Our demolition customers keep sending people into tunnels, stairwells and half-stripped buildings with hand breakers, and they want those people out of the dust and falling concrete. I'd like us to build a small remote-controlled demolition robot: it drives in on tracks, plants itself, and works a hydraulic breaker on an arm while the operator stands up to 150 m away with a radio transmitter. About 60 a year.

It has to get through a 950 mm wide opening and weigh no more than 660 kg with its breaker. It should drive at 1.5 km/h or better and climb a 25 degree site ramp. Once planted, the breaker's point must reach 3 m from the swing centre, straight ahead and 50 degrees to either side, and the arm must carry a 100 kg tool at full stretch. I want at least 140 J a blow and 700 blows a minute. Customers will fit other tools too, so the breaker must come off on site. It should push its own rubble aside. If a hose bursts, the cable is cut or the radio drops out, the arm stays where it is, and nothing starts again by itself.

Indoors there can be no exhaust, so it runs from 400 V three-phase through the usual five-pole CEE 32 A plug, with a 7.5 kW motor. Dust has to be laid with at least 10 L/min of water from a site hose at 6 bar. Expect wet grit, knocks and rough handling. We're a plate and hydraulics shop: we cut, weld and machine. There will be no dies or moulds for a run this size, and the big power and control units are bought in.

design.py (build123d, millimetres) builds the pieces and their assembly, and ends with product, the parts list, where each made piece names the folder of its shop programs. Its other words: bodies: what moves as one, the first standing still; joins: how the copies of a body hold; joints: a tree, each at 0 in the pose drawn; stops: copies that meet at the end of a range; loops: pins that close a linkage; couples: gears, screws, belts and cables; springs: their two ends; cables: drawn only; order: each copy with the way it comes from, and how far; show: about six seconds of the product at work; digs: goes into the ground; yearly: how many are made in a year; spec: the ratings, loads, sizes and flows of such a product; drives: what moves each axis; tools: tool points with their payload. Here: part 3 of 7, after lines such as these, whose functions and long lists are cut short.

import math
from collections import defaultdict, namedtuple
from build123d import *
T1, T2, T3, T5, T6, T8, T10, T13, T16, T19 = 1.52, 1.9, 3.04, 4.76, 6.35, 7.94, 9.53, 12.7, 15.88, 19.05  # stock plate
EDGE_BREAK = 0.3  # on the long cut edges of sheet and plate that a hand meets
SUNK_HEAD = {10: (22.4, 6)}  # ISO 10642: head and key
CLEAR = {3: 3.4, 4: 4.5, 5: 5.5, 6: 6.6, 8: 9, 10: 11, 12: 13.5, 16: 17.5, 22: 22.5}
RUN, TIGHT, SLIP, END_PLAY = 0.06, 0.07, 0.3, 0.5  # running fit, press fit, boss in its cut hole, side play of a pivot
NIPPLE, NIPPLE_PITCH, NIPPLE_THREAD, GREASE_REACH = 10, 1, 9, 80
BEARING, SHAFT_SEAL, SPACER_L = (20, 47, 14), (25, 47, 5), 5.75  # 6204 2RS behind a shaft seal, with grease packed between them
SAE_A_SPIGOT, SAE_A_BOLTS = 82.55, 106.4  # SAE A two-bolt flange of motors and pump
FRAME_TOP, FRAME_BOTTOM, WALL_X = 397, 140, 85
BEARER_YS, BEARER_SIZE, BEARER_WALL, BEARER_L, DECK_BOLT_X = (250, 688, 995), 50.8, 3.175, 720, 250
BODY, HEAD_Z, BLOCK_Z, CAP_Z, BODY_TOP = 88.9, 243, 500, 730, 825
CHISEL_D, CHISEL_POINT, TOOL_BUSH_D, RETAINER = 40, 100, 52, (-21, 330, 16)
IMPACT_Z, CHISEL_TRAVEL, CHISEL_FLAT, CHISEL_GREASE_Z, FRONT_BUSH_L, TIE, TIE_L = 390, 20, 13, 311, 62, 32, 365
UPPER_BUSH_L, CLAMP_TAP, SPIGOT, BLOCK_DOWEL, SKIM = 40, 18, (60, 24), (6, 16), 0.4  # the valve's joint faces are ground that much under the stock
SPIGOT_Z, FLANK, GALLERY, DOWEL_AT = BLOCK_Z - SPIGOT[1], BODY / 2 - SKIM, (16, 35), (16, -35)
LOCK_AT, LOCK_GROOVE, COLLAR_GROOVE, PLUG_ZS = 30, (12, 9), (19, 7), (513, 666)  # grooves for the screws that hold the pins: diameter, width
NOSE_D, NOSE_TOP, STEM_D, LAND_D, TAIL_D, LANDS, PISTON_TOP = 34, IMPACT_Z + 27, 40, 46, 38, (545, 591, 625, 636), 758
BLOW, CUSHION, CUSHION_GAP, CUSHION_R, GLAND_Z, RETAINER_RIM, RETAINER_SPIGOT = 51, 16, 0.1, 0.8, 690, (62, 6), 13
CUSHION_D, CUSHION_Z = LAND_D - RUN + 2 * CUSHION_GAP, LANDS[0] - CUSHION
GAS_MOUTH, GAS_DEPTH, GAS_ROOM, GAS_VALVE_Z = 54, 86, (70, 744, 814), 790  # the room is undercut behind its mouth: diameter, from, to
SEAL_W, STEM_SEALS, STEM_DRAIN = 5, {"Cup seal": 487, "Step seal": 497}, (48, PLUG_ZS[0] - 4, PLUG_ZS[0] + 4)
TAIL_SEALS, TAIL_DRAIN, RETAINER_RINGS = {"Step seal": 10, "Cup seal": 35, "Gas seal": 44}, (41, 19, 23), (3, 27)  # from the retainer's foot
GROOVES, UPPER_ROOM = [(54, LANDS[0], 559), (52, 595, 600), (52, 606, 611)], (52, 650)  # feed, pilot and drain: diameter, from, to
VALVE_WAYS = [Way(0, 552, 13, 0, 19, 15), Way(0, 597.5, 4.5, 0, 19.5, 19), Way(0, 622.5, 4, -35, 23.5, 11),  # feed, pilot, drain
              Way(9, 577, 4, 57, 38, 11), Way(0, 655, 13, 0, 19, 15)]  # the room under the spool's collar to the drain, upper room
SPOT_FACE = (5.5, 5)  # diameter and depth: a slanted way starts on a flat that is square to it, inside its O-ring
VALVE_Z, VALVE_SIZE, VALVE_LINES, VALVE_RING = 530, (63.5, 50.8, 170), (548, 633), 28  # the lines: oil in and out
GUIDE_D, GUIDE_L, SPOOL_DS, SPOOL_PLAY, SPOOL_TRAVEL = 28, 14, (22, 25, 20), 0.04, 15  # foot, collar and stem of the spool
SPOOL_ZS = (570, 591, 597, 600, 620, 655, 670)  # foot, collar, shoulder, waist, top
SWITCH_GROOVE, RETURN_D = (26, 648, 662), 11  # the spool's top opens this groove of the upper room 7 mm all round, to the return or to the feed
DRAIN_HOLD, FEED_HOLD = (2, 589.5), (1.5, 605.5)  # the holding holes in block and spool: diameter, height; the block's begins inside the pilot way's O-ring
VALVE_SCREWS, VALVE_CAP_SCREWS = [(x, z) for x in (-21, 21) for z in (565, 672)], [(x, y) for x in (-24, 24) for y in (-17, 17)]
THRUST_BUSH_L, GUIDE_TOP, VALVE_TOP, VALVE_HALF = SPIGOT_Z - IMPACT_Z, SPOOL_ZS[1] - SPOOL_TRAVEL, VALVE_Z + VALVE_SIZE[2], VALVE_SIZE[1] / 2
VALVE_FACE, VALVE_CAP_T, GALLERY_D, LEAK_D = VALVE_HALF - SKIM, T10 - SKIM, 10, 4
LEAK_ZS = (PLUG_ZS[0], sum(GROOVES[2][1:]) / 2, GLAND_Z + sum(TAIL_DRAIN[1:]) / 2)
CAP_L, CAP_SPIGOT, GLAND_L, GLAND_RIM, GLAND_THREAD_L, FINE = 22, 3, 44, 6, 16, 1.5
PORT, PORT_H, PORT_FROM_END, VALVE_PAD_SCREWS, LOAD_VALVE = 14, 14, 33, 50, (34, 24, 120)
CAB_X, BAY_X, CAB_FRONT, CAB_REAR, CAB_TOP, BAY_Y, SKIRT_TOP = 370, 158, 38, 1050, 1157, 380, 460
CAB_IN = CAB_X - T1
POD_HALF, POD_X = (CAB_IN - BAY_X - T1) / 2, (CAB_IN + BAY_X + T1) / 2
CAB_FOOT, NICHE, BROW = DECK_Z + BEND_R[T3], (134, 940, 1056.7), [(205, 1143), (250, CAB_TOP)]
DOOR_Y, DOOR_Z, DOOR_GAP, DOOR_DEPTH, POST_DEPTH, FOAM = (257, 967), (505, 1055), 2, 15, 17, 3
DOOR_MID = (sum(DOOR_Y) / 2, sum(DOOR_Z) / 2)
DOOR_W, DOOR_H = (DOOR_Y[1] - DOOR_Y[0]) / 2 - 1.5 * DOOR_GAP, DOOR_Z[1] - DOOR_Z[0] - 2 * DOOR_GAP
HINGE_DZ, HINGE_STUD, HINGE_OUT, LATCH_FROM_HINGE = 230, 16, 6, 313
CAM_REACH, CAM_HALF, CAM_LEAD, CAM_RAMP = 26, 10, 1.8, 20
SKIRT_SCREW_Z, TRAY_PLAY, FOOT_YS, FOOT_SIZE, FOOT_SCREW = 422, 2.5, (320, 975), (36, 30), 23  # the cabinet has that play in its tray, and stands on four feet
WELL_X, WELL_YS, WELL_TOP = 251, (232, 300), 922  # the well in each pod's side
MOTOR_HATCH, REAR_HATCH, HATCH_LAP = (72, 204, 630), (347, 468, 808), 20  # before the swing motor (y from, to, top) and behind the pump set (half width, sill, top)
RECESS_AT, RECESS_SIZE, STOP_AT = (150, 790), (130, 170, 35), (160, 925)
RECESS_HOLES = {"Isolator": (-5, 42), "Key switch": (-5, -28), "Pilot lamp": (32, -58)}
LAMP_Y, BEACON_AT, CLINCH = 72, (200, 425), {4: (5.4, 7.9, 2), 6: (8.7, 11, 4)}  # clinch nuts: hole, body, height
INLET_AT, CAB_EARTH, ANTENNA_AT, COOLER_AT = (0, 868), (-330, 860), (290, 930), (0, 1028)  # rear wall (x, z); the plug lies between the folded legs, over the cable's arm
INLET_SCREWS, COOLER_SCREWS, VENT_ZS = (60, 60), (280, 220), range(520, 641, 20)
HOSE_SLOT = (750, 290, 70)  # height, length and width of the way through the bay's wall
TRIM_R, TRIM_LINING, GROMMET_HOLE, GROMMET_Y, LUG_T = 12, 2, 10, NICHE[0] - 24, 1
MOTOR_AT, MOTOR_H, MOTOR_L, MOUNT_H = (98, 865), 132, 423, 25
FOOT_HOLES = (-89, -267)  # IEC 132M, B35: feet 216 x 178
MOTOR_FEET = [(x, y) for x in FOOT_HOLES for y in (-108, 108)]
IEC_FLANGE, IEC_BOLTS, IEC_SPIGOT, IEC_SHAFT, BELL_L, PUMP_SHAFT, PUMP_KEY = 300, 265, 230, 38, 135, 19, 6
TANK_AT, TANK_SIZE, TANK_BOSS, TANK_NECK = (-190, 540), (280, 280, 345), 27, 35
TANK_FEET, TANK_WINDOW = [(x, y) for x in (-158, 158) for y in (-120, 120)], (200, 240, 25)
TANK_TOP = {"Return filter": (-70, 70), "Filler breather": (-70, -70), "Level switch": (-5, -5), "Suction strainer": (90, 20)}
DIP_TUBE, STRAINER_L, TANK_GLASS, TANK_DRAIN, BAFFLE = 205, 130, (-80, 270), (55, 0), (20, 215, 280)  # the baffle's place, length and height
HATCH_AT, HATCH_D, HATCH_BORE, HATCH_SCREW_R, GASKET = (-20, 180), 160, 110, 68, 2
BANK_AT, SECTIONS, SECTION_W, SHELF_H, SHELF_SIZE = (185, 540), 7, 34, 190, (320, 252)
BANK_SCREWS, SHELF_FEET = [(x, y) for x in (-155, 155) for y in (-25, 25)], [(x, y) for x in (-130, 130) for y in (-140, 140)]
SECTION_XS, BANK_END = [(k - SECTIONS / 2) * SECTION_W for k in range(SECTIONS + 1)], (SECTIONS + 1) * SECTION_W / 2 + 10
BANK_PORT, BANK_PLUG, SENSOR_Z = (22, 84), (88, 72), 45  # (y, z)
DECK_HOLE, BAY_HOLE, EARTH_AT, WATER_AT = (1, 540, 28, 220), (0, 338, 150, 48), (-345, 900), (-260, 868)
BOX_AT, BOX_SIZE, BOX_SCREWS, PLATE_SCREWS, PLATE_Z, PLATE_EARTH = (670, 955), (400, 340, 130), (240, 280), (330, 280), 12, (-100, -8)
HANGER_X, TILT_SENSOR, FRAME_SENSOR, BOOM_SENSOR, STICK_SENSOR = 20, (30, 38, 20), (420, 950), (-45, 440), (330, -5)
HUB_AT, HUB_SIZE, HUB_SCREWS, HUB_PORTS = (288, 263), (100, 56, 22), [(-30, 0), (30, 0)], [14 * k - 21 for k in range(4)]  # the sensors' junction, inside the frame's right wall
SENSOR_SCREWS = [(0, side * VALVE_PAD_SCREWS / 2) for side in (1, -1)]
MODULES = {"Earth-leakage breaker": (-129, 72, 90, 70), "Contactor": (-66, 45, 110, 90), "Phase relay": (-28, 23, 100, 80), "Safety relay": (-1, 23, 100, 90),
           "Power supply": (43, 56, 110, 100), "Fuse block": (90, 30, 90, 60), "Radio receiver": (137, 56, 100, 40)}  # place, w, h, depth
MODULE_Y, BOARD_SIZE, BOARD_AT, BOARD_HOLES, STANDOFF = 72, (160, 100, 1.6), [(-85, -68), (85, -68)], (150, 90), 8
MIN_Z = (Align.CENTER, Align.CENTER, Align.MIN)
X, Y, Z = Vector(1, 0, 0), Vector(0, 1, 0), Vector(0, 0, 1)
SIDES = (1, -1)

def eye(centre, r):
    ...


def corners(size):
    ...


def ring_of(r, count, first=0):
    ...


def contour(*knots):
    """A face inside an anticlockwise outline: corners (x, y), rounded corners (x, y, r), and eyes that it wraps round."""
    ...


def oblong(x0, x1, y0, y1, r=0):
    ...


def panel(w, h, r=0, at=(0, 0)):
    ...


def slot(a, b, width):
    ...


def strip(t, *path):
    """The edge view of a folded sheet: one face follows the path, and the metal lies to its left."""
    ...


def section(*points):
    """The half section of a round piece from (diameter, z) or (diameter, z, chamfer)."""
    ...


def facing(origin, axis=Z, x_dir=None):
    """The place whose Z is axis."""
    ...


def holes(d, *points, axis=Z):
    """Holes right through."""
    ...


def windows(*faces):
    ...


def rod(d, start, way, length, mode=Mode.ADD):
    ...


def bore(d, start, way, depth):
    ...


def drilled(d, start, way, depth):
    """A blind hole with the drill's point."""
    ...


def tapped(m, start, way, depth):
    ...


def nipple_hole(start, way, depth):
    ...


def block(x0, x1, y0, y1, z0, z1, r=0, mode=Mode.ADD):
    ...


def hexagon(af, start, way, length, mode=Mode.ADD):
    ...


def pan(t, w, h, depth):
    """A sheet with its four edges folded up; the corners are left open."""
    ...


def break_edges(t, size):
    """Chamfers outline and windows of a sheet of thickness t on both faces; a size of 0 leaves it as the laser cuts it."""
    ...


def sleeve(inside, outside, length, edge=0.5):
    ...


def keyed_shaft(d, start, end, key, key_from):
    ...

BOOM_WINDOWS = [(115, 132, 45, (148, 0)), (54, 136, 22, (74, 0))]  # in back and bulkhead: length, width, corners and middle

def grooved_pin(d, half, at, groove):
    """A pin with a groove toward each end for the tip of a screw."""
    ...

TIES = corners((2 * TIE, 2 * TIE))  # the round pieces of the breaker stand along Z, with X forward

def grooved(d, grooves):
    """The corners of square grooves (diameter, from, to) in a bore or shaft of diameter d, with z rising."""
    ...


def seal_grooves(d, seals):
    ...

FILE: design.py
def bored_cylinder():
    """Its spigot centres it in the front head, holds the bushes down, and carries the stem's wiper and seals."""
    rim_z, (room_d, room_z) = CAP_Z - RETAINER_RIM[1], UPPER_ROOM
    wiper = [(STEM_D + 3.5, SPIGOT_Z), (STEM_D + 3.5, SPIGOT_Z + 3), (STEM_D + 5.8, SPIGOT_Z + 3), (STEM_D + 5.8, SPIGOT_Z + 7), (STEM_D, SPIGOT_Z + 7)]
    with BuildPart() as p:
        block(-BODY / 2, BODY / 2, -BODY / 2, BODY / 2, BLOCK_Z, CAP_Z)
        revolve(section((0, SPIGOT_Z), (SPIGOT[0] - 0.04, SPIGOT_Z, 1), (SPIGOT[0] - 0.04, BLOCK_Z), (0, BLOCK_Z)), Axis.Z)
        revolve(section((0, SPIGOT_Z), *wiper, *grooved(STEM_D, [*seal_grooves(STEM_D, STEM_SEALS), STEM_DRAIN]), (STEM_D, CUSHION_Z), (CUSHION_D, CUSHION_Z), (CUSHION_D, LANDS[0]),
                        *grooved(LAND_D, GROOVES)[1:], (LAND_D, room_z), (room_d, room_z), (room_d, rim_z, 1), (RETAINER_RIM[0], rim_z), (RETAINER_RIM[0], CAP_Z), (0, CAP_Z)),
                Axis.Z, mode=Mode.SUBTRACT)
    return p.part


def make_breaker_cylinder():
    with BuildPart() as p:
        add(bored_cylinder())
        fillet(p.edges().filter_by_position(Axis.Z, CUSHION_Z - 0.1, CUSHION_Z + 0.1).filter_by(GeomType.CIRCLE).sort_by(SortBy.RADIUS)[-1], CUSHION_R)
        block(-BODY, -FLANK, -BODY, BODY, BLOCK_Z, CAP_Z, mode=Mode.SUBTRACT)
        holes(CLEAR[10], *TIES)
        holes(GALLERY_D, GALLERY)
        for z in LEAK_ZS:
            drilled(LEAK_D, (GALLERY[0], BODY / 2, z), -Y, BODY / 2 - 17)
        for z, inward in ((BLOCK_Z, Z), (CAP_Z, -Z)):
            drilled(BLOCK_DOWEL[0], (*DOWEL_AT, z), inward, BLOCK_DOWEL[1] / 2 + 2)
        for way in VALVE_WAYS:
            along = X.rotate(Axis.Y, -way.slope)
            start = Vector(-FLANK, way.across, way.z) - along * 6
            drilled(way.d, start, along, way.depth + 6)
            if way.slope:
                bore(SPOT_FACE[0], start, along, SPOT_FACE[1] + 6)
        for y, z in VALVE_SCREWS:
            tapped(8, (-FLANK, y, z), X, 13)
        for z in PLUG_ZS:
            nipple_hole((BODY / 2, 0, z), -X, BODY / 2 - 15)  # to oil the stem before the first start, and to bleed the upper room
    return p.part


def make_expander_plug(d):
    """Drawn as set: a ball driven into it swells its ribs into the wall of the hole."""
    with BuildPart() as p:
        revolve(section((0, -d), (d + 0.04, -d, 0.3), (d + 0.04, 0), (0, 0)), Axis.Z)
    return p.part


def make_back_head():
    """The charging valve stands in its rear face, where the cheeks are open."""
    room, low, high = GAS_ROOM
    with BuildPart() as p:
        block(-BODY / 2, BODY / 2, -BODY / 2, BODY / 2, CAP_Z, BODY_TOP)
        bore(GAS_MOUTH, (0, 0, CAP_Z), Z, GAS_DEPTH)
        bore(room, (0, 0, low), Z, high - low)
        bore(GAS_MOUTH + 6.4, (0, 0, CAP_Z), Z, 1.9)
        holes(CLEAR[10], *TIES)
        bore(12, (-BODY / 2, 0, GAS_VALVE_Z), X, BODY / 2)
        drilled(BLOCK_DOWEL[0], (*DOWEL_AT, CAP_Z), Z, BLOCK_DOWEL[1] / 2 + 2)
    return p.part


def make_seal_retainer():
    """Its spigot centres the back head. The drain lies between its step seal and the seals that part oil and gas."""
    way, face, land, spigot = TAIL_D + 0.1, CAP_Z - GLAND_Z, UPPER_ROOM[0] - 0.1, GAS_MOUTH - 0.06
    rim, rim_z, top, (_, low, high) = RETAINER_RIM[0] - 0.06, face - RETAINER_RIM[1], face + RETAINER_SPIGOT, TAIL_DRAIN
    outside = grooved(land, [(UPPER_ROOM[0] - 3, low - 1, high + 1), *[(UPPER_ROOM[0] - 4.8, z, z + 4.15) for z in RETAINER_RINGS]])
    with BuildPart() as p:
        revolve(section((way, 0, 0.5), (land, 0, 1), *outside, (land, rim_z), (rim, rim_z), (rim, face, 0.3), (spigot, face), (spigot, top, 1), (way, top, 0.5),
                        *grooved(way, [*seal_grooves(TAIL_D, TAIL_SEALS), TAIL_DRAIN])[::-1]), Axis.Z)
        bore(3, (land / 2, 0, (low + high) / 2), -X, land / 2)
    return p.part


def make_breaker_piston():
    a, b, c, d = LANDS
    stem, land = STEM_D - RUN, LAND_D - RUN
    with BuildPart() as p:
        revolve(section((0, IMPACT_Z), (NOSE_D, IMPACT_Z, 1.5), (NOSE_D, NOSE_TOP), (stem, NOSE_TOP, 1), (stem, a), (land, a, CUSHION_R), (land, b), (LAND_D - 4, b), (LAND_D - 4, c),
                        (land, c), (land, d), (TAIL_D, d), (TAIL_D, PISTON_TOP, 1.5), (0, PISTON_TOP)), Axis.Z)
    return p.part


def make_front_bush():
    return sleeve(CHISEL_D, TOOL_BUSH_D + TIGHT, FRONT_BUSH_L, 1)


def make_upper_bush():
    return sleeve(CHISEL_D, TOOL_BUSH_D + TIGHT, UPPER_BUSH_L, 1)


def make_thrust_bush():
    """The chisel's head bears on its lower face."""
    outside, way = TOOL_BUSH_D + TIGHT, NOSE_D + 1
    with BuildPart() as p:
        revolve(section((way, 0), (outside, 0, 1), (outside, THRUST_BUSH_L, 0.5), (STEM_D + 2, THRUST_BUSH_L, 0.5), (STEM_D + 2, 10), (way, 10)), Axis.Z)
    return p.part


def make_chisel():
    """Moil point. It hangs on the retaining pin, and the work pushes it up along its flat."""
    top, r, shank = IMPACT_Z - CHISEL_TRAVEL, RETAINER[2] / 2, CHISEL_D - 0.3
    low, high = RETAINER[1] - CHISEL_TRAVEL - r, RETAINER[1] + r
    with BuildPart() as p:
        revolve(section((0, 0), (6, 0), (32, 40), (shank, CHISEL_POINT), (shank, top, 0.5), (0, top)), Axis.Z)
        windows(Plane.XZ * contour((-40, low), (-CHISEL_FLAT, low, r), (-CHISEL_FLAT, high, r), (-40, high)))
    return p.part


def make_retaining_pin():
    return grooved_pin(RETAINER[2] - 0.125, 44, LOCK_AT, LOCK_GROOVE)


def make_valve_block():
    """About the spool's axis; its face on -Y lies on the cylinder."""
    w, (_, collar, stem), (groove, low, high) = VALVE_SIZE[0], SPOOL_DS, SWITCH_GROOVE
    with BuildPart() as p:
        block(-w / 2, w / 2, -VALVE_FACE, VALVE_HALF, VALVE_Z, VALVE_TOP)
        holes(stem, (0, 0))
        bore(collar, (0, 0, VALVE_Z), Z, SPOOL_ZS[3] - VALVE_Z)
        bore(GUIDE_D, (0, 0, VALVE_Z), Z, GUIDE_TOP - VALVE_Z)
        bore(groove, (0, 0, low), Z, high - low)
        for z, inward in ((VALVE_Z, Z), (VALVE_TOP, -Z)):
            bore(VALVE_RING + 4, (0, 0, z), inward, 1.5)
            for x, y in VALVE_CAP_SCREWS:
                tapped(6, (x, y, z), inward, 13)
        for way in VALVE_WAYS:
            bore(way.ring + 4, (way.across, -VALVE_FACE, way.z), Y, 1.5)
            drilled(way.d, (way.across, -VALVE_FACE, way.z), Y, VALVE_FACE - 4)
        for z in VALVE_LINES:
            bore(PORT, (0, VALVE_HALF, z), -Y, 8)
            drilled(PORT - FINE, (0, VALVE_HALF, z), -Y, 11)
        bore(RETURN_D, (0, VALVE_HALF, VALVE_LINES[1]), -Y, VALVE_HALF)
        bore(DRAIN_HOLD[0], (0, -VALVE_FACE, DRAIN_HOLD[1]), Y, VALVE_FACE)
        holes(CLEAR[8], *[(x, 0, z) for x, z in VALVE_SCREWS], axis=Y)
    return p.part


def valve_cap(t):
    with BuildPart() as p:
        extrude(Plane.XY.offset(VALVE_CAP_T) * panel(VALVE_SIZE[0], 2 * VALVE_FACE - 1, 3), amount=-t)
        holes(CLEAR[6], *VALVE_CAP_SCREWS)
    return p.part


def make_valve_cap():
    """Ground flat on z = 0."""
    return valve_cap(VALVE_CAP_T)


def make_valve_spool():
    """The feed passes through it and holds it up by the larger foot; pilot oil on the collar sends it down."""
    (foot, collar, stem), (a, b, c, d, e, f, g) = [size - SPOOL_PLAY for size in SPOOL_DS], SPOOL_ZS
    with BuildPart() as p:
        revolve(section((13.5, a), (foot, a, 0.6), (foot, b), (collar, b), (collar, c), (22.5, c), (22.5, d), (stem, d), (stem, e), (17, e), (17, f), (stem, f), (stem, g), (13.5, g)), Axis.Z)
        bore(FEED_HOLD[0], (stem / 2, 0, FEED_HOLD[1]), -X, stem / 2)
    return p.part


def make_spool_guide():
    return sleeve(SPOOL_DS[0], GUIDE_D + 0.03, GUIDE_L)


def make_gas_valve():
    with BuildPart() as p:
        rod(12, (0, 0, 0), -Z, 12)
        hexagon(17, (0, 0, 0), Z, 8)
        rod(11, (0, 0, 8), Z, 10)
    return p.part


# ---------------------------------------------------------------- cabinet
CAB_EDGE = [(CAB_REAR, CAB_TOP), *BROW[::-1], (CAB_FRONT, NICHE[1])]
CAB_MID, CAB_LENGTH = (CAB_FRONT + CAB_REAR) / 2, CAB_REAR - CAB_FRONT
MOUNTS = [(MOTOR_AT[0] + x, MOTOR_AT[1] + y) for x, y in MOTOR_FEET]
DECK_MID, CAB_FEET = CAB_MID + TRAY_PLAY, [(side * (CAB_IN - FOOT_SCREW), y) for y in FOOT_YS for side in SIDES]
DECK_BOLTS = [(side * DECK_BOLT_X, y + 28) for y in BEARER_YS for side in SIDES]


def shifted(points, by):
    return [(x + by[0], y + by[1]) for x, y in points]


DECK_NUTS = shifted(TANK_FEET, TANK_AT) + shifted(BANK_SCREWS + SHELF_FEET, BANK_AT) + [EARTH_AT]


def make_deck(edge_break=EDGE_BREAK):
    """A tray whose rim is the cabinet's skirt. The cabinet is lowered into its middle, and two screws draw it against the front."""
    length = CAB_LENGTH + 2 * (TRAY_PLAY + T3)
    with BuildPart() as p:
        pan(T3, 2 * (CAB_X + TRAY_PLAY + T3), length, SKIRT_TOP - FRAME_TOP)
        windows(oblong(-BAY_X - T1, BAY_X + T1, -600, 200 - DECK_MID, 15))
        holes(CLEAR[8], *shifted(DECK_BOLTS, (0, -DECK_MID)))
        holes(8, *shifted(CAB_FEET, (0, -DECK_MID)))
        holes(CLEAR[10], *shifted(MOUNTS, (0, -DECK_MID)))
        holes(CLINCH[6][0], *shifted(DECK_NUTS, (0, -DECK_MID)))
        windows(panel(*TANK_WINDOW, (TANK_AT[0], TANK_AT[1] - DECK_MID)))  # the tank's floor covers it, and its drain hangs through
        windows(*[panel(w, h, TRIM_R, (x, y - DECK_MID)) for x, y, w, h in (DECK_HOLE, BAY_HOLE)])
        for side in SIDES:
            bore(8, (side * POD_X, -length / 2, SKIRT_SCREW_Z - FRAME_TOP), Y, T3)
        break_edges(T3, edge_break)
    return p.part


def make_cabinet_foot():
    """Welded inside a side wall, which lies at x = 0."""
    reach, width = FOOT_SIZE
    with BuildPart() as p:
        extrude(Plane.XZ * strip(T3, (0, reach), (0, 0), (reach, 0)), amount=width / 2, both=True)
        holes(CLINCH[6][0], (FOOT_SCREW, 0))
    return p.part


def side_wall():
    (y0, y1), (z0, z1) = DOOR_Y, DOOR_Z
    extrude(contour((CAB_FRONT, CAB_FOOT), (CAB_REAR, CAB_FOOT), *CAB_EDGE), amount=T1)
    windows(oblong(y0, y1, z0, z1, 1))
    holes(CLEAR[5], *shifted(corners((y1 - y0 + 2 * HINGE_STUD, 2 * HINGE_DZ)), DOOR_MID))


def make_control_wall(edge_break=EDGE_BREAK):
    with BuildPart() as p:
        side_wall()
        windows(panel(RECESS_SIZE[0] - 2 * T1, RECESS_SIZE[1] - 2 * T1, 2, RECESS_AT))
        holes(CLEAR[22], STOP_AT)
        break_edges(T1, edge_break)
    return p.part

def make_plain_wall(edge_break=EDGE_BREAK):
    with BuildPart() as p:
        side_wall()
        break_edges(T1, edge_break)
    return p.part


def make_pod_front(edge_break=EDGE_BREAK):
    """Front, lamp niche, brow and roof of one pod, in one strip."""
    back, floor, lip = NICHE
    with BuildPart() as p:
        extrude(strip(T1, (BAY_Y, CAB_TOP), *BROW[::-1], (back, lip), (back, floor), (CAB_FRONT, floor), (CAB_FRONT, CAB_FOOT)), amount=POD_HALF, both=True)
        bore(CLEAR[8], (LAMP_Y, floor, 0), -Y, T1)
        bore(GROMMET_HOLE, (GROMMET_Y, floor, 0), -Y, T1)
        bore(CLINCH[6][0], (CAB_FRONT, SKIRT_SCREW_Z, 0), X, T1)
        break_edges(T1, edge_break)
    return p.part


PANEL_X, PANEL_Z = REAR_HATCH[0] + HATCH_LAP / 2, REAR_HATCH[2] + HATCH_LAP / 2
PANEL_SCREWS = [(side * x, z) for side in SIDES for x, z in ((PANEL_X, 490), (PANEL_X, 655), (PANEL_X, PANEL_Z), (PANEL_X / 3, PANEL_Z))]
COVER_SCREWS = [(y, z) for y in (MOTOR_HATCH[0] - HATCH_LAP / 2, MOTOR_HATCH[1] + HATCH_LAP / 2) for z in (SKIRT_TOP + 20, MOTOR_HATCH[2] - HATCH_LAP)]


def louvres(heights):
    return [slot((side * 14, z), (side * 115, z), 10) for side in SIDES for z in heights]


def make_roof(edge_break=EDGE_BREAK):
    """Roof and rear wall; the cooler blows out through its slots. With the rear legs down, the pump set slides out through its hatch, and the cabinet stays on."""
    half, sill, top = REAR_HATCH
    with BuildPart() as p:
        extrude(strip(T1, (CAB_REAR, CAB_FOOT), (CAB_REAR, CAB_TOP), (BAY_Y, CAB_TOP)), amount=CAB_IN, both=True)
        rear = Plane((CAB_REAR, 0, 0), x_dir=Z, z_dir=-X)
        openings = [*louvres(range(COOLER_AT[1] - 100, COOLER_AT[1] + 101, 20)), oblong(-half, half, sill, top, 6)]
        extrude([rear * opening for opening in openings], amount=5, both=True, mode=Mode.SUBTRACT)
        for d, points in ((CLEAR[6], shifted(corners(COOLER_SCREWS), COOLER_AT) + [CAB_EARTH]), (CLEAR[22], [ANTENNA_AT, WATER_AT]), (52, [INLET_AT]),
                          (CLEAR[5], shifted(corners(INLET_SCREWS), INLET_AT)), (CLINCH[6][0], PANEL_SCREWS)):
            for x, z in points:
                bore(d, (CAB_REAR, z, x), -X, T1)
        bore(CLEAR[22], (BEACON_AT[1], CAB_TOP, BEACON_AT[0]), -Y, T1)
        break_edges(T1, edge_break)
    return p.part


def make_rear_panel(edge_break=EDGE_BREAK):
    """It lets the cooling air in, and comes straight off above the deck's rim."""
    half = REAR_HATCH[0] + HATCH_LAP
    with BuildPart() as p:
        extrude(oblong(-half, half, SKIRT_TOP + 1, REAR_HATCH[2] + HATCH_LAP, 4), amount=T1)
        windows(*louvres(VENT_ZS))
        holes(CLEAR[6], *PANEL_SCREWS)
        break_edges(T1, edge_break)
    return p.part


def make_bay_cheek(edge_break=EDGE_BREAK):
    """Cut away below, where the post's tail and its cylinder swing into the well."""
    with BuildPart() as p:
        extrude(contour((CAB_FRONT, 850), (52, 850, 5), (66, WELL_TOP, 20), (WELL_YS[1], WELL_TOP, 20), (WELL_YS[1], CAB_FOOT), (BAY_Y, CAB_FOOT), (BAY_Y, CAB_TOP), *CAB_EDGE[1:]), amount=T1)
        break_edges(T1, edge_break)
    return p.part


WELL = [(BAY_X + T1, WELL_YS[1]), (WELL_X, WELL_YS[0]), (WELL_X, CAB_FRONT + T1)]


def make_well_wall():
    """Shuts the pod off from the bay, round the sweep of the post's tail and the swing motor."""
    with BuildPart() as p:
        extrude(strip(T1, (BAY_X + T1, WELL_YS[1] + 16), *WELL), amount=WELL_TOP - CAB_FOOT)
    return p.part


def make_hatch_wall():
    """The left well's wall. With its cover off, the swing motor draws back into the pod until its shaft is free, and is lifted out through the bay."""
    front, rear, top = MOTOR_HATCH
    with BuildPart() as p:
        add(make_well_wall())
        extrude(Plane.YZ.offset(WELL_X) * oblong(front, rear, -HATCH_LAP, top - CAB_FOOT, 6), amount=5, both=True, mode=Mode.SUBTRACT)
        holes(CLINCH[6][0], *[(0, y, z - CAB_FOOT) for y, z in COVER_SCREWS], axis=X)
    return p.part


def make_well_cover(edge_break=EDGE_BREAK):
    front, rear, top = MOTOR_HATCH
    with BuildPart() as p:
        extrude(oblong(front - HATCH_LAP, rear + HATCH_LAP, CAB_FOOT, top + HATCH_LAP, 4), amount=T1)
        holes(CLEAR[6], *COVER_SCREWS)
        break_edges(T1, edge_break)
    return p.part


def make_well_lid():
    with BuildPart() as p:
        extrude(contour((BAY_X + T1, CAB_FRONT + T1), *shifted(WELL[::-1], (T1, 0)), (BAY_X + T1, WELL_YS[1] + T1)), amount=T1)
    return p.part


def make_bay_wall():
    height, length, width = HOSE_SLOT
    with BuildPart() as p:
        extrude(oblong(-BAY_X - T1, BAY_X + T1, CAB_FOOT, CAB_TOP - T1), amount=T2)
        windows(panel(length, width, TRIM_R, (0, height)))
    return p.part


def make_box_hanger():
    """Welded to the bay's wall and the roof, it holds the control box face on to the left doors."""
    front, rear, foot = BAY_Y + T2, BOX_AT[0] + BOX_SCREWS[0] / 2 + 18, BOX_AT[1] - BOX_SCREWS[1] / 2 - 20
    with BuildPart() as p:
        extrude(Plane.YZ.offset(front) * strip(T2, (foot, -20), (foot, 0), (CAB_TOP - T1, 0)), amount=rear - front)
        windows(panel(BOX_SCREWS[0] - 44, BOX_SCREWS[1] - 20, 30, BOX_AT), panel(70, BOX_SCREWS[1] - 20, 30, (BOX_AT[0] - BOX_SCREWS[0] / 2 - 58, BOX_AT[1])))
        holes(CLEAR[6], *shifted(corners(BOX_SCREWS), BOX_AT))
        holes(CLINCH[6][0], *shifted(SENSOR_SCREWS, FRAME_SENSOR))
    return p.part


def edge_grommet(w, h, t, r=TRIM_R):
    """A rubber channel round the edge of the hoses' way; the sheet lies on z = 0."""
    with BuildPart() as p:
        extrude(panel(w, h, r), amount=t)
        for z in (-TRIM_LINING, t):
            extrude(Plane.XY.offset(z) * panel(w + 10, h + 10, r + 5), amount=TRIM_LINING)
        windows(panel(w - 2 * TRIM_LINING, h - 2 * TRIM_LINING, r - TRIM_LINING))
    return p.part


def make_wall_grommet():
    return edge_grommet(*HOSE_SLOT[1:], T2)


def make_deck_grommet():
    return edge_grommet(*DECK_HOLE[2:], T3)


def make_bay_grommet():
    return edge_grommet(*BAY_HOLE[2:], T3)


def make_boom_grommet():
    """The hoses slide in the bulkhead's window as the arm moves."""
    length, width, r, _ = BOOM_WINDOWS[1]
    return edge_grommet(length, width, T5, r)


def make_lamp_grommet():
    with BuildPart() as p:
        revolve(section((5, -2), (14, -2, 0.8), (14, 0), (GROMMET_HOLE, 0), (GROMMET_HOLE, T1), (14, T1), (14, T1 + 2, 0.8), (5, T1 + 2)), Axis.Z)
    return p.part


def make_earth_lug():
    """The wire enters its barrel from +Y."""
    with BuildPart() as p:
        extrude(contour(eye((0, 0), 6), eye((0, 12), 2)), amount=LUG_T)
        rod(5.5, (0, 9, 3), Y, 10)
        holes(6.4, (0, 0))
    return p.part


def make_control_recess():
    w, h, depth = RECESS_SIZE
    with BuildPart() as p:
        pan(T1, w, h, depth)
        holes(CLEAR[22], *RECESS_HOLES.values())
    return p.part


def make_door(edge_break=EDGE_BREAK):
    """Its outer face is z = 0 and its hinges are on -X."""
    with BuildPart() as p:
        pan(T1, DOOR_W, DOOR_H, DOOR_DEPTH)
        holes(CLEAR[5], *[(HINGE_STUD - DOOR_GAP - DOOR_W / 2, side * HINGE_DZ) for side in SIDES])
        holes(16.3, (LATCH_FROM_HINGE - DOOR_GAP - DOOR_W / 2, 0))
        break_edges(T1, edge_break)
    return p.part


def make_door_post():
    reach = DOOR_H / 2 + 10
    with BuildPart() as p:
        extrude(strip(T2, (-reach - 42, T1), (-reach - 16, T1), (-reach, POST_DEPTH), (reach, POST_DEPTH), (reach + 16, T1), (reach + 42, T1)), amount=22, both=True)
    return p.part


def make_door_seal():
    """Squeezed by a third, it keeps the latches' cams pressed on the post."""
    with BuildPart() as p:
        block(-DOOR_H / 2, DOOR_H / 2, POST_DEPTH - FOAM, POST_DEPTH, -10, 10)
    return p.part


def hinge_leaf(side):
    """About the hinge's axis; the sheet lies at y = -HINGE_OUT."""
    block(*sorted((side * 5.6, side * 25)), -HINGE_OUT, -1, -23, 23, 1)
    rod(5, (side * HINGE_STUD, -HINGE_OUT, 0), -Y, 9)


def make_hinge_base():
    with BuildPart() as p:
        hinge_leaf(-1)
        for z in (-23, 11):
            rod(10.6, (0, 0, z), Z, 12)
            block(-8, 0, -5.3, -1, z, z + 12)
        rod(5, (0, 0, -23), Z, 46)
    return p.part


def make_hinge_leaf():
    with BuildPart() as p:
        hinge_leaf(1)
        rod(10.6, (0, 0, -10.8), Z, 21.6)
        block(0, 8, -5.3, -1, -10.8, 10.8)
        holes(5.1, (0, 0))
    return p.part


LATCH_L = POST_DEPTH + T2


def make_latch_body():
    with BuildPart() as p:
        block(-15, 15, -46, 46, 0, 3, 4)
        rod(16, (0, 0, 0), -Z, LATCH_L - 0.2)
        holes(10.1, (0, 0))
    return p.part


def make_latch_handle():
    with BuildPart() as p:
        block(-7, 7, -38, 38, 3.1, 11, 5)
        rod(10, (0, 0, 4), -Z, LATCH_L + 4.1)
        block(-3.5, 3.5, -3.5, 3.5, -LATCH_L - 0.1 - T3, -LATCH_L, 1.2)
        bore(4, (0, 0, -LATCH_L - 0.1 - T3), Z, 10)
    return p.part


def cam_blank():
    with BuildPart() as p:
        extrude(slot((0, 0), (CAM_REACH, 0), 2 * CAM_HALF), amount=T3)
        windows(panel(7.1, 7.1, 0.5))
    return p.part


def make_latch_cam():
    """A ramp on each flank draws the door onto its seal."""
    foot = CAM_HALF - CAM_LEAD / math.tan(math.radians(CAM_RAMP))
    with BuildPart() as p:
        add(cam_blank())
        windows(*[Plane.YZ * contour(*[(side * foot, 0), (side * CAM_HALF, 0), (side * CAM_HALF, CAM_LEAD)][::side]) for side in SIDES])
    return p.part


def make_work_lamp():
    """Stands on its bracket's stud and shines along -Y."""
    with BuildPart() as p:
        block(-50, 50, -26, -8, 18, 116, 3)
        block(-42, 42, -8, 6, 26, 108)
        for x in range(-36, 37, 12):
            block(x - 1.5, x + 1.5, 6, 20, 30, 104)
        block(-26, 26, -14, 14, 0, 3, 3)
        for side in SIDES:
            block(side * 24 - 2, side * 24 + 2, -14, 4, 0, 28)
        rod(8, (0, 0, 0), -Z, 14)
        block(-41, 41, -27, -22, 30, 108, mode=Mode.SUBTRACT)
    return p.part


def make_lamp_lens():
    with BuildPart() as p:
        block(-41, 41, -25, -22, 30, 108)
        with Locations(*[facing((x, -25, 69 + z), -Y) for x in (-26, 0, 26) for z in (-25, 0, 25)]):
            Cone(10, 7, 1.5, align=MIN_Z)
    return p.part


def panel_neck(length):
    """The M22 neck of a panel device."""
    rod(22, (0, 0, 0), -Z, 14)
    rod(20, (0, 0, 0), -Z, length)  # the covered contact block is wider, and clips on after the nut


def make_beacon_base():
    with BuildPart() as p:
        revolve(section((0, 0), (68, 0), (68, 40, 2), (0, 40)), Axis.Z)
        panel_neck(20)
    return p.part


def make_beacon_dome():
    with BuildPart() as p:
        rod(70, (0, 0, 40), Z, 74)
        fillet(p.edges().sort_by(Axis.Z)[-1], 14)
    return p.part


def make_stop_switch():
    with BuildPart() as p:
        block(-28, 28, -30, 30, 0, 2, 3)
        rod(29, (0, 0, 2), Z, 12)
        panel_neck(48)
    return p.part


def make_stop_mushroom():
    with BuildPart() as p:
        revolve(section((0, 14), (20, 14), (20, 20), (40, 20, 1), (40, 27), (30, 32), (0, 34)), Axis.Z)
    return p.part


def make_isolator():
    with BuildPart() as p:
        block(-22, 22, -22, 22, 0, 6, 4)
        rod(36, (0, 0, 6), Z, 10)
        block(-5, 5, -21, 21, 6, 32, 3)
        panel_neck(48)
    return p.part


def make_key_switch():
    with BuildPart() as p:
        rod(30, (0, 0, 0), Z, 12)
        block(-1.2, 1.2, -11, 11, 12, 33)
        panel_neck(42)
    return p.part


def make_pilot_lamp():
    with BuildPart() as p:
        revolve(section((0, 0), (29, 0), (29, 8), (24, 8), (24, 22, 4), (0, 22)), Axis.Z)
        panel_neck(38)
    return p.part


def make_antenna():
    with BuildPart() as p:
        rod(30, (0, 0, 0), Z, 34)
        rod(10, (0, 0, 24), Y, 170)
        panel_neck(22)
    return p.part


def make_water_coupling():
    with BuildPart() as p:
        hexagon(27, (0, 0, 0), Z, 8)
        revolve(section((0, 8), (17, 8), (17, 18), (14, 19), (14, 23), (17, 24), (17, 32, 1.5), (0, 32)), Axis.Z)
        panel_neck(26)
        holes(10, (0, 0))
    return p.part


def make_water_valve():
    """Screws onto the coupling's tail, from z = 0; its coil stands on +Y."""
    with BuildPart() as p:
        block(-15, 15, -15, 15, 0, 56, 4)
        block(-17, 17, 15, 55, 11, 45, 3)
        bore(20, (0, 0, 0), Z, 11)
        holes(10, (0, 0))
    return p.part


def make_tilt_sensor():
    """Its screws lie along Y."""
    w, length, height = TILT_SENSOR
    with BuildPart() as p:
        extrude(panel(w, VALVE_PAD_SCREWS + 16, 6), amount=5)
        extrude(panel(w, length, 3), amount=height)
        holes(CLEAR[6], *SENSOR_SCREWS)
    return p.part


def make_sensor_hub():
    """Screwed on from behind z = 0; its sockets are in its ends."""
    length, width, height = HUB_SIZE
    with BuildPart() as p:
        extrude(panel(length - 12, width, 3), amount=height)
        for y in HUB_PORTS:
            rod(10, (-length / 2, y, height / 2), X, length)
        for x, y in HUB_SCREWS:
            bore(6, (x, y, 0), Z, 10)
    return p.part


def make_power_inlet():
    with BuildPart() as p:
        block(-38, 38, -38, 38, 0, 9, 6)  # CEE 32 A, five poles
        rod(70, (0, 0, 9), Z, 62)
        rod(50, (0, 0, 0), -Z, 26)
        bore(58, (0, 0, 71), -Z, 48)
        for x, y in ring_of(15, 5):
            rod(6, (x, y, 23), Z, 38)
        holes(CLEAR[5], *corners(INLET_SCREWS))
    return p.part


# ---------------------------------------------------------------- power unit: along Z from the motor's flange, Y up
def make_motor():
    cowl, feet = 105 - MOTOR_L, (FOOT_HOLES[1] - 23, FOOT_HOLES[0] + 23)
    with BuildPart() as p:
        rod(IEC_FLANGE, (0, 0, 0), -Z, 14)
        rod(IEC_SPIGOT, (0, 0, 0), Z, 4)
        rod(190, (0, 0, 0), -Z, 50)
        rod(222, (0, 0, -48), -Z, -48 - cowl)
        extrude([Plane.XY.offset(cowl) * Rot(0, 0, angle) * oblong(105, 128, -2, 2) for angle in range(-30, 211, 15)], amount=-55 - cowl)
        revolve(section((0, -MOTOR_L), (258, -MOTOR_L, 25), (258, cowl), (0, cowl)), Axis.Z)
        block(-60, 60, 100, 185, -200, -85, 6)
        block(-128, 128, -MOTOR_H, 14 - MOTOR_H, *feet)
        block(-60, 60, -MOTOR_H, -90, *feet)
        for z, x in MOTOR_FEET:
            bore(CLEAR[10], (x, -MOTOR_H, z), Y, 14)
        for x, y in ring_of(IEC_BOLTS / 2, 4, 45):
            bore(CLEAR[12], (x, y, 0), -Z, 14)
        bore(IEC_SHAFT + 0.2, (0, 0, 4), -Z, 304)
    return p.part


def make_motor_shaft():
    return keyed_shaft(IEC_SHAFT, -299.8, 80, 10, 14)


def make_pump_shaft():
    return keyed_shaft(PUMP_SHAFT, -79.8, 42, PUMP_KEY, 12)


def make_coupling():
    with BuildPart() as p:
        revolve(section((IEC_SHAFT, 34), (66, 34, 1), (66, 70), (80, 70, 1), (80, 104, 1), (56, 104), (56, BELL_L - 12, 1), (PUMP_SHAFT, BELL_L - 12), (PUMP_SHAFT, BELL_L - 42),
                        (0, BELL_L - 42), (0, 80), (IEC_SHAFT, 80)), Axis.Z)
        block(0, IEC_SHAFT / 2 + 3.3, -5, 5, 34, 80, mode=Mode.SUBTRACT)
        block(0, PUMP_SHAFT / 2 + 2.8, -PUMP_KEY / 2, PUMP_KEY / 2, BELL_L - 42, BELL_L, mode=Mode.SUBTRACT)
    return p.part


def make_bell_housing():
    with BuildPart() as p:
        revolve(section((IEC_SPIGOT + 0.1, 0), (IEC_FLANGE, 0), (IEC_FLANGE, 16), (232, 16), (140, BELL_L), (SAE_A_SPIGOT + 0.1, BELL_L), (SAE_A_SPIGOT + 0.1, BELL_L - 18),
                        (138, BELL_L - 18), (218, 10), (IEC_SPIGOT + 0.1, 5)), Axis.Z)
        for x, y in ring_of(IEC_BOLTS / 2, 4, 45):
            bore(12, (x, y, 0), Z, 16)
        for x, y in ring_of(SAE_A_BOLTS / 2, 2):
            bore(10, (x, y, BELL_L), -Z, 18)
    return p.part


def make_pump():
    """Its SAE A flange bears on z = 0."""
    with BuildPart() as p:
        extrude(contour(eye((-SAE_A_BOLTS / 2, 0), 13), eye((0, 0), 47), eye((SAE_A_BOLTS / 2, 0), 13), eye((0, 0), 47)), amount=-12)
        rod(SAE_A_SPIGOT, (0, 0, 0), Z, 6)
        block(-41, 41, -66, 38, -108, -12, 18)
        for way, d in ((X, 30), (-X, 24)):
            hexagon(d, Vector(0, -15, -82) + way * 41, way, 16)
        holes(CLEAR[10], *ring_of(SAE_A_BOLTS / 2, 2))
        bore(PUMP_SHAFT + 0.2, (0, 0, 6), -Z, 86)
    return p.part


def make_motor_mount():
    with BuildPart() as p:
        rod(40, (0, 0, 0), Z, MOUNT_H)
        rod(10, (0, 0, -18), Z, MOUNT_H + 46)
    return p.part


TANK_HALF, TANK_H = TANK_SIZE[0] / 2, TANK_SIZE[2]


def make_tank_floor():
    with BuildPart() as p:
        extrude(panel(TANK_SIZE[0] + 62, TANK_SIZE[1] + 8, 6), amount=T3)
        holes(TANK_NECK + SLIP, TANK_DRAIN)
        holes(CLEAR[6], *TANK_FEET)
    return p.part


def make_tank_lid():
    with BuildPart() as p:
        extrude(panel(TANK_SIZE[0] + 6, TANK_SIZE[1] + 6, 6), amount=T2)
        holes(TANK_NECK + SLIP, *TANK_TOP.values())
    return p.part


def tank_walls(side):
    """Two of the four walls, folded from one sheet."""
    path = [(-TANK_HALF, TANK_HALF - T2), (-TANK_HALF, -TANK_HALF), (TANK_HALF, -TANK_HALF)]
    extrude(Plane.XY.offset(T3) * strip(T2, *[(side * x, side * y) for x, y in path]), amount=TANK_H - T2 - T3)


def make_tank_front():
    with BuildPart() as p:
        tank_walls(1)
        bore(TANK_NECK + SLIP, (-TANK_HALF, *TANK_GLASS), X, T2)
        bore(HATCH_BORE, (-TANK_HALF, *HATCH_AT), X, T2)
    return p.part


def make_tank_back():
    with BuildPart() as p:
        tank_walls(-1)
    return p.part


HATCH_SCREWS = ring_of(HATCH_SCREW_R, 6, 30)


def make_tank_baffle():
    """Stands between return and suction, so that the oil goes round its free end; the nipped corner lets the tank drain."""
    _, length, height = BAFFLE
    with BuildPart() as p:
        extrude(contour((-length, 0), (-12, 0), (0, 12), (0, height), (-length, height, 20)), amount=T1)
    return p.part


def make_hatch_ring():
    """The tank's wall closes its tapped holes from behind."""
    with BuildPart() as p:
        rod(HATCH_D, (0, 0, 0), Z, T8)
        holes(HATCH_BORE + 4, (0, 0))
        holes(6, *HATCH_SCREWS)
    return p.part


def hatch_disc(t):
    rod(HATCH_D, (0, 0, 0), Z, t)
    holes(CLEAR[6], *HATCH_SCREWS)


def make_hatch_gasket():
    """The cover squeezes it by a fifth."""
    with BuildPart() as p:
        hatch_disc(GASKET)
        holes(HATCH_BORE + 4, (0, 0))
    return p.part


def make_hatch_cover():
    with BuildPart() as p:
        hatch_disc(T3)
    return p.part


def make_tank_boss():
    with BuildPart() as p:
        revolve(section((TANK_BOSS, -5), (TANK_NECK, -5, 0.5), (TANK_NECK, 0), (41.275, 0), (41.275, 12, 1), (TANK_BOSS, 12)), Axis.Z)
    return p.part


def tank_stub(af):
    rod(TANK_BOSS, (0, 0, 0), -Z, 15)
    hexagon(af, (0, 0, 0), Z, 10)


def make_return_filter():
    with BuildPart() as p:
        tank_stub(36)
        rod(22, (0, 0, 0), -Z, 260)
        block(-42, 42, -38, 38, 10, 52, 10)
        revolve(section((0, 52), (93, 52, 3), (93, 190, 10), (0, 190)), Axis.Z)
    return p.part


def make_filler_breather():
    with BuildPart() as p:
        tank_stub(32)
        revolve(section((0, 10), (62, 10, 2), (62, 44, 6), (0, 44)), Axis.Z)
    return p.part


def make_level_switch():
    with BuildPart() as p:
        tank_stub(32)
        rod(10, (0, 0, 0), -Z, 190)
        rod(22, (0, 0, -150), -Z, 28)
        block(-14, 14, -14, 14, 10, 42, 3)
    return p.part


def make_suction_strainer():
    """It hangs from the tank's lid on a dip tube, and is drawn out upward behind the right doors, with the oil left in the tank. Its hose leaves along +Y."""
    with BuildPart() as p:
        tank_stub(36)
        rod(22, (0, 0, 0), -Z, DIP_TUBE)
        rod(24, (0, 0, -DIP_TUBE), -Z, STRAINER_L)
        block(-14, 14, -14, 14, 10, 38, 4)
        rod(25, (0, 14, 24), Y, 26)
        bore(19, (0, 0, 30), -Z, 30 + DIP_TUBE + STRAINER_L)
        bore(19, (0, 0, 24), Y, 40)
    return p.part


def tank_plug():
    with BuildPart() as p:
        tank_stub(32)
    return p.part


def make_sight_glass():
    return tank_plug()


def make_drain_plug():
    return tank_plug()


def make_valve_bank():
    """Proportional sections along X, each with two solenoids, two ports and a hand lever; the last is the inlet, with the relief valve."""
    with BuildPart() as p:
        block(-BANK_END - 18, BANK_END + 18, -36, 36, 0, 14)
        block(-BANK_END, BANK_END, -42, 42, 0, 66)
        for x in SECTION_XS:
            block(x - 16, x + 16, -45, 45, 4, 72, 2)
            for side in SIDES:
                hexagon(19, (x, side * BANK_PORT[0], BANK_PORT[1]), -Z, 12)
        for x in SECTION_XS[:-1]:
            rod(31, (x, -108, 36), Y, 216)
            rod(6, (x, 60, 48), Z, 60)
            for side in SIDES:
                block(x - 10, x + 10, side * BANK_PLUG[0] - 10, side * BANK_PLUG[0] + 10, 46, BANK_PLUG[1])
        holes(CLEAR[6], *BANK_SCREWS)
        bore(PORT, (BANK_END, 0, SENSOR_Z), -X, 10)
    return p.part


def make_pressure_sensor():
    with BuildPart() as p:
        rod(PORT, (0, 0, 0), -Z, 9)
        hexagon(19, (0, 0, 0), Z, 8)
        rod(18, (0, 0, 8), Z, 12)
    return p.part


def make_valve_shelf():
    half = [(SHELF_SIZE[1] / 2 + 27, 0), (SHELF_SIZE[1] / 2 - T3, 0), (SHELF_SIZE[1] / 2 - T3, SHELF_H - T3)]
    with BuildPart() as p:
        extrude(Plane.YZ * strip(T3, *[(-y, z) for y, z in half], *half[::-1]), amount=SHELF_SIZE[0] / 2 + 6, both=True)
        windows(Plane.XZ * panel(280, 140, 20, (0, SHELF_H / 2)))
        holes(CLEAR[6], *SHELF_FEET)
        holes(CLINCH[6][0], *BANK_SCREWS)
    return p.part


def make_oil_cooler():
    """Its frame lies on z = 0; the fan sits behind the core."""
    with BuildPart() as p:
        block(-150, 150, -125, 125, 0, 50, 4)
        rod(225, (0, 0, 50), Z, 38)
        rod(95, (0, 0, 88), Z, 22)
        for side in SIDES:
            hexagon(24, (side * 132, -70, 50), Z, 16)
        block(-122, 122, -108, 108, 0, 6, mode=Mode.SUBTRACT)
        for x, y in corners(COOLER_SCREWS):
            bore(6, (x, y, 0), Z, 14)
    return p.part


# ---------------------------------------------------------------- control box: its back lies on z = 0
LID_SCREWS, GLAND_HEIGHT, BOX_GLANDS = corners((BOX_SIZE[0] - 16, 192)), 60, [32 * k - 144 for k in range(10)]


def make_control_box():
    w, h, depth = BOX_SIZE
    with BuildPart() as p:
        block(-w / 2, w / 2, -h / 2, h / 2, 0, depth, 5)
        block(1.5 - w / 2, w / 2 - 1.5, 1.5 - h / 2, h / 2 - 1.5, 1.5, depth, 3.5, Mode.SUBTRACT)
        for m, points, height in ((6, corners(BOX_SCREWS), PLATE_Z - 1), (5, corners(PLATE_SCREWS), PLATE_Z), (5, LID_SCREWS, depth)):
            for x, y in points:
                rod(14, (x, y, 0), Z, height)
                bore(m, (x, y, 0), Z, 10) if m == 6 else bore(m, (x, y, height), -Z, 10)
        for side, y in [(side, y) for side in SIDES for y in BOX_GLANDS]:
            hexagon(22, (side * w / 2, y, GLAND_HEIGHT), X * side, 18)
            bore(15, (side * (w / 2 - 2), y, GLAND_HEIGHT), X * side, 20)
    return p.part


def make_box_lid():
    with BuildPart() as p:
        extrude(panel(*BOX_SIZE[:2], 5), amount=2)
        holes(CLEAR[5], *LID_SCREWS)
    return p.part


def module_screws(name):
    x, _, h, _ = MODULES[name]
    return [(x, MODULE_Y + side * (h / 2 + 6)) for side in SIDES]


MODULE_SCREWS = [point for name in MODULES for point in module_screws(name)]
STANDOFFS = [point for at in BOARD_AT for point in shifted(corners(BOARD_HOLES), at)]


def make_mounting_plate():
    with BuildPart() as p:
        extrude(panel(PLATE_SCREWS[0] + 24, PLATE_SCREWS[1] + 20, 5), amount=T2)
        holes(CLEAR[5], *corners(PLATE_SCREWS))
        holes(CLINCH[4][0], *MODULE_SCREWS)
        holes(CLINCH[6][0], PLATE_EARTH)
        holes(4.2, *STANDOFFS)
    return p.part


def make_module(name):
    """Switchgear with a row of terminals and a fixing lug at each end."""
    _, w, h, depth = MODULES[name]
    with BuildPart() as p:
        block(-w / 2, w / 2, -h / 2, h / 2, 0, 0.65 * depth)
        block(-w / 2, w / 2, 16 - h / 2, h / 2 - 16, 0, depth, 2)
        block(-7, 7, -h / 2 - 12, h / 2 + 12, 0, 3, 2)
        for side in SIDES:
            holes(CLEAR[4], (0, side * (h / 2 + 6)))
            for k in (-1, 0, 1):
                bore(5, (k * w / 3.3, side * (h / 2 - 8), 0.65 * depth), -Z, 5)
    return p.part


def make_driver_board():
    with BuildPart() as p:
        extrude(panel(*BOARD_SIZE[:2]), amount=BOARD_SIZE[2])
        holes(3.2, *corners(BOARD_HOLES))
    return p.part


# ---------------------------------------------------------------- standard parts
CAP_HEAD = {4: (7, 3), 5: (8.5, 4), 6: (10, 5), 8: (13, 6), 10: (16, 8), 12: (18, 10)}
HEX = {5: (8, 3.5, 4.7), 6: (10, 4, 5.2), 8: (13, 5.3, 6.8), 10: (16, 6.4, 8.4), 12: (18, 7.5, 10.8), 16: (24, 10, 14.8), 20: (30, 12.5, 18)}  # flats, head, nut
WASHER_T = 1.6
DOME = {3: (5.7, 1.65, 2), 4: (7.6, 2.2, 2.5), 5: (9.5, 2.75, 3), 6: (10.5, 3.3, 4)}


def make_cap_screw(m, length):
    head, key = CAP_HEAD[m]
    with BuildPart() as p:
        revolve(section((0, -length), (m, -length, 0.6), (m, 0), (head, 0), (head, m, m / 10), (0, m)), Axis.Z)
        hexagon(key, (0, 0, m), -Z, 0.55 * m, Mode.SUBTRACT)
    return p.part


def make_button_screw(m, length):
    head, height, key = DOME[m]
    with BuildPart() as p:
        revolve(section((0, -length), (m, -length, 0.4), (m, 0), (head, 0), (head, 0.25 * height), (0.75 * head, 0.75 * height), (0.45 * head, height), (0, height)), Axis.Z)
        hexagon(key * 0.9, (0, 0, height), -Z, 0.6 * height, Mode.SUBTRACT)
    return p.part


def make_countersunk_screw(m, length):
    head, key = SUNK_HEAD[m]
    with BuildPart() as p:
        revolve(section((0, -length), (m, -length, 1), (m, (m - head) / 2), (head, 0), (0, 0)), Axis.Z)
        hexagon(key, (0, 0, 0), -Z, 0.44 * m, Mode.SUBTRACT)
    return p.part


def make_dowel(d, length):
    with BuildPart() as p:
        revolve(section((0, 0), (d, 0, d / 10), (d, length, d / 10), (0, length)), Axis.Z)
    return p.part


def make_spring_pin(d, length):
    return sleeve(0.6 * d, d, length, 0.5)


def make_bolt(m, length):
    with BuildPart() as p:
        revolve(section((0, -length), (m, -length, 0.6), (m, 0), (0, 0)), Axis.Z)
        hexagon(HEX[m][0], (0, 0, 0), Z, HEX[m][1])
    return p.part


def make_set_screw(m, length):
    with BuildPart() as p:
        revolve(section((0, -length), (m, -length, 0.6), (m, 0), (0, 0)), Axis.Z)
        hexagon(m / 2, (0, 0, 0), -Z, 0.4 * m, Mode.SUBTRACT)
    return p.part


def make_stud(m, length):
    with BuildPart() as p:
        revolve(section((0, -length), (m, -length, 0.6), (m, 0, 0.6), (0, 0)), Axis.Z)
    return p.part


def make_nut(m, flats, height):
    with BuildPart() as p:
        hexagon(flats, (0, 0, 0), Z, height)
        holes(m, (0, 0))
    return p.part


def make_lock_nut(m):
    flats, _, height = HEX[m]
    with BuildPart() as p:
        hexagon(flats, (0, 0, 0), Z, height)
        revolve(section((m, height), (0.94 * flats, height), (0.8 * flats, height + 0.3 * m), (m, height + 0.3 * m)), Axis.Z)
        holes(m, (0, 0))
    return p.part


def make_clinch_nut(m):
    shank, body, height = CLINCH[m]
    with BuildPart() as p:
        revolve(section((m, -0.9), (shank, -0.9), (shank, 0), (body, 0), (body, height), (m, height)), Axis.Z)
    return p.part


def make_washer(m):
    with BuildPart() as p:
        revolve(section((m + 0.4, 0), (2 * m, 0), (2 * m, WASHER_T), (m + 0.4, WASHER_T)), Axis.Z)
    return p.part


def make_standoff():
    with BuildPart() as p:
        rod(4.2, (0, 0, 0), Z, STANDOFF)
        holes(3, (0, 0))
    return p.part


def make_grease_nipple():
    with BuildPart() as p:
        revolve(section((0, -5.5), (NIPPLE, -5.5), (NIPPLE, 3), (4, 3), (4, 5), (6.5, 6), (6.5, 8), (4, 10), (0, 10)), Axis.Z)
        hexagon(11, (0, 0, 0), Z, 3)
    return p.part


def make_o_ring(inside, cord):
    with BuildPart() as p:
        Torus((inside + cord) / 2, cord / 2)
    return p.part


def make_taper_plug():
    return make_set_screw(NIPPLE, 8)


def make_inner_ring():
    return sleeve(BEARING[0], 28.6, BEARING[2], 0.3)


def make_outer_ring():
    return sleeve(28.7, BEARING[1], BEARING[2], 0.3)


# ---------------------------------------------------------------- layout: where each copy stands, and how it gets there
places, bodies, joins = defaultdict(list), {"frame": []}, []
joints, loops, stops, couples, drives, springs, cables = [], [], [], [], [], [], []
Fitted, strokes = namedtuple("Fitted", "kit ram base tip stroke pair ports base_elbow"), {}
HOSE, PIPE, SHEATH = "black rubber", "blackened steel", "#26262a plastic"
NEAR = -1  # the side of a link's Z that faces +x
# Screws in tapped holes, the pistons and the glands go in with thread locker, taper threads with sealant, and every nut but the panels' locks itself.
# Seals and grommets are folded or stretched into their grooves; the order calls that "opened"


def listed(v):
    return [round(c, 4) for c in v]


class Kit:
    """A sub-assembly with its own frame. A way is the move from a copy's place until it is clear."""

    def __init__(self, name, body, frame=Location()):
        self.name, self.body, self.frame, self.steps = name, body, frame, []

    def within(self, frame, body=None):
        """The same list of steps, seen from another frame."""
        view = Kit(self.name, body or self.body, frame)
        view.steps = self.steps
        return view

    def point(self, *p):
        return listed((self.frame * Pos(Vector(*p))).position)

    def spot(self, *p):
        return self.body, Vector(self.point(*p))

    def way(self, v):
        return (self.frame * Pos(v)).position - self.frame.position

    def copy(self, piece, place, body=None, **joined):
        places[piece].append(self.frame * place)
        name = f"{piece}-{len(places[piece])}"
        bodies.setdefault(body or self.body, []).append(name)
        for kind, others in joined.items():
            joins.extend([name, other, kind] for other in ([others] if isinstance(others, str) else others))
        return name

    def step(self, names, way):
        if isinstance(way, str):
            how = {"in_place": way}
        elif isinstance(way, list):
            how = {"path": [listed(self.way(move)) for move in way]}
        else:
            how = {"from": listed(self.way(way).normalized()), "travel": round(way.length)} if self.steps else {}
        self.steps.append({"put": names, **how})
        return names

    def put(self, piece, place=Location(), way=Z, body=None, **joined):
        return self.step([self.copy(piece, place, body, **joined)], way)[0]

    def screw(self, piece, seats, axis, travel=40, **more):
        """Screws, nuts or fittings that go in against axis."""
        return self.step([self.copy(piece, facing(seat, axis), **more) for seat in seats], Vector(axis).normalized() * travel)

    def take(self, kit, way):
        self.steps.append({"group": kit.name, "steps": kit.steps})
        self.step(["@" + kit.name], way)

    def hinge(self, name, on, moves, at, axis=Z, **more):
        joints.append({"name": name, "type": "hinge", "on": on, "moves": moves, "at": self.point(at), "axis": listed(self.way(axis)), **more})

    def slide(self, name, on, moves, at, axis, ends, **more):
        joints.append({"name": name, "type": "slide", "on": on, "moves": moves, "at": self.point(at), "axis": listed(self.way(axis)), "range": list(ends), **more})
        stops.extend({"joint": name, "at": end, "between": pair} for end, pair in ends.items())
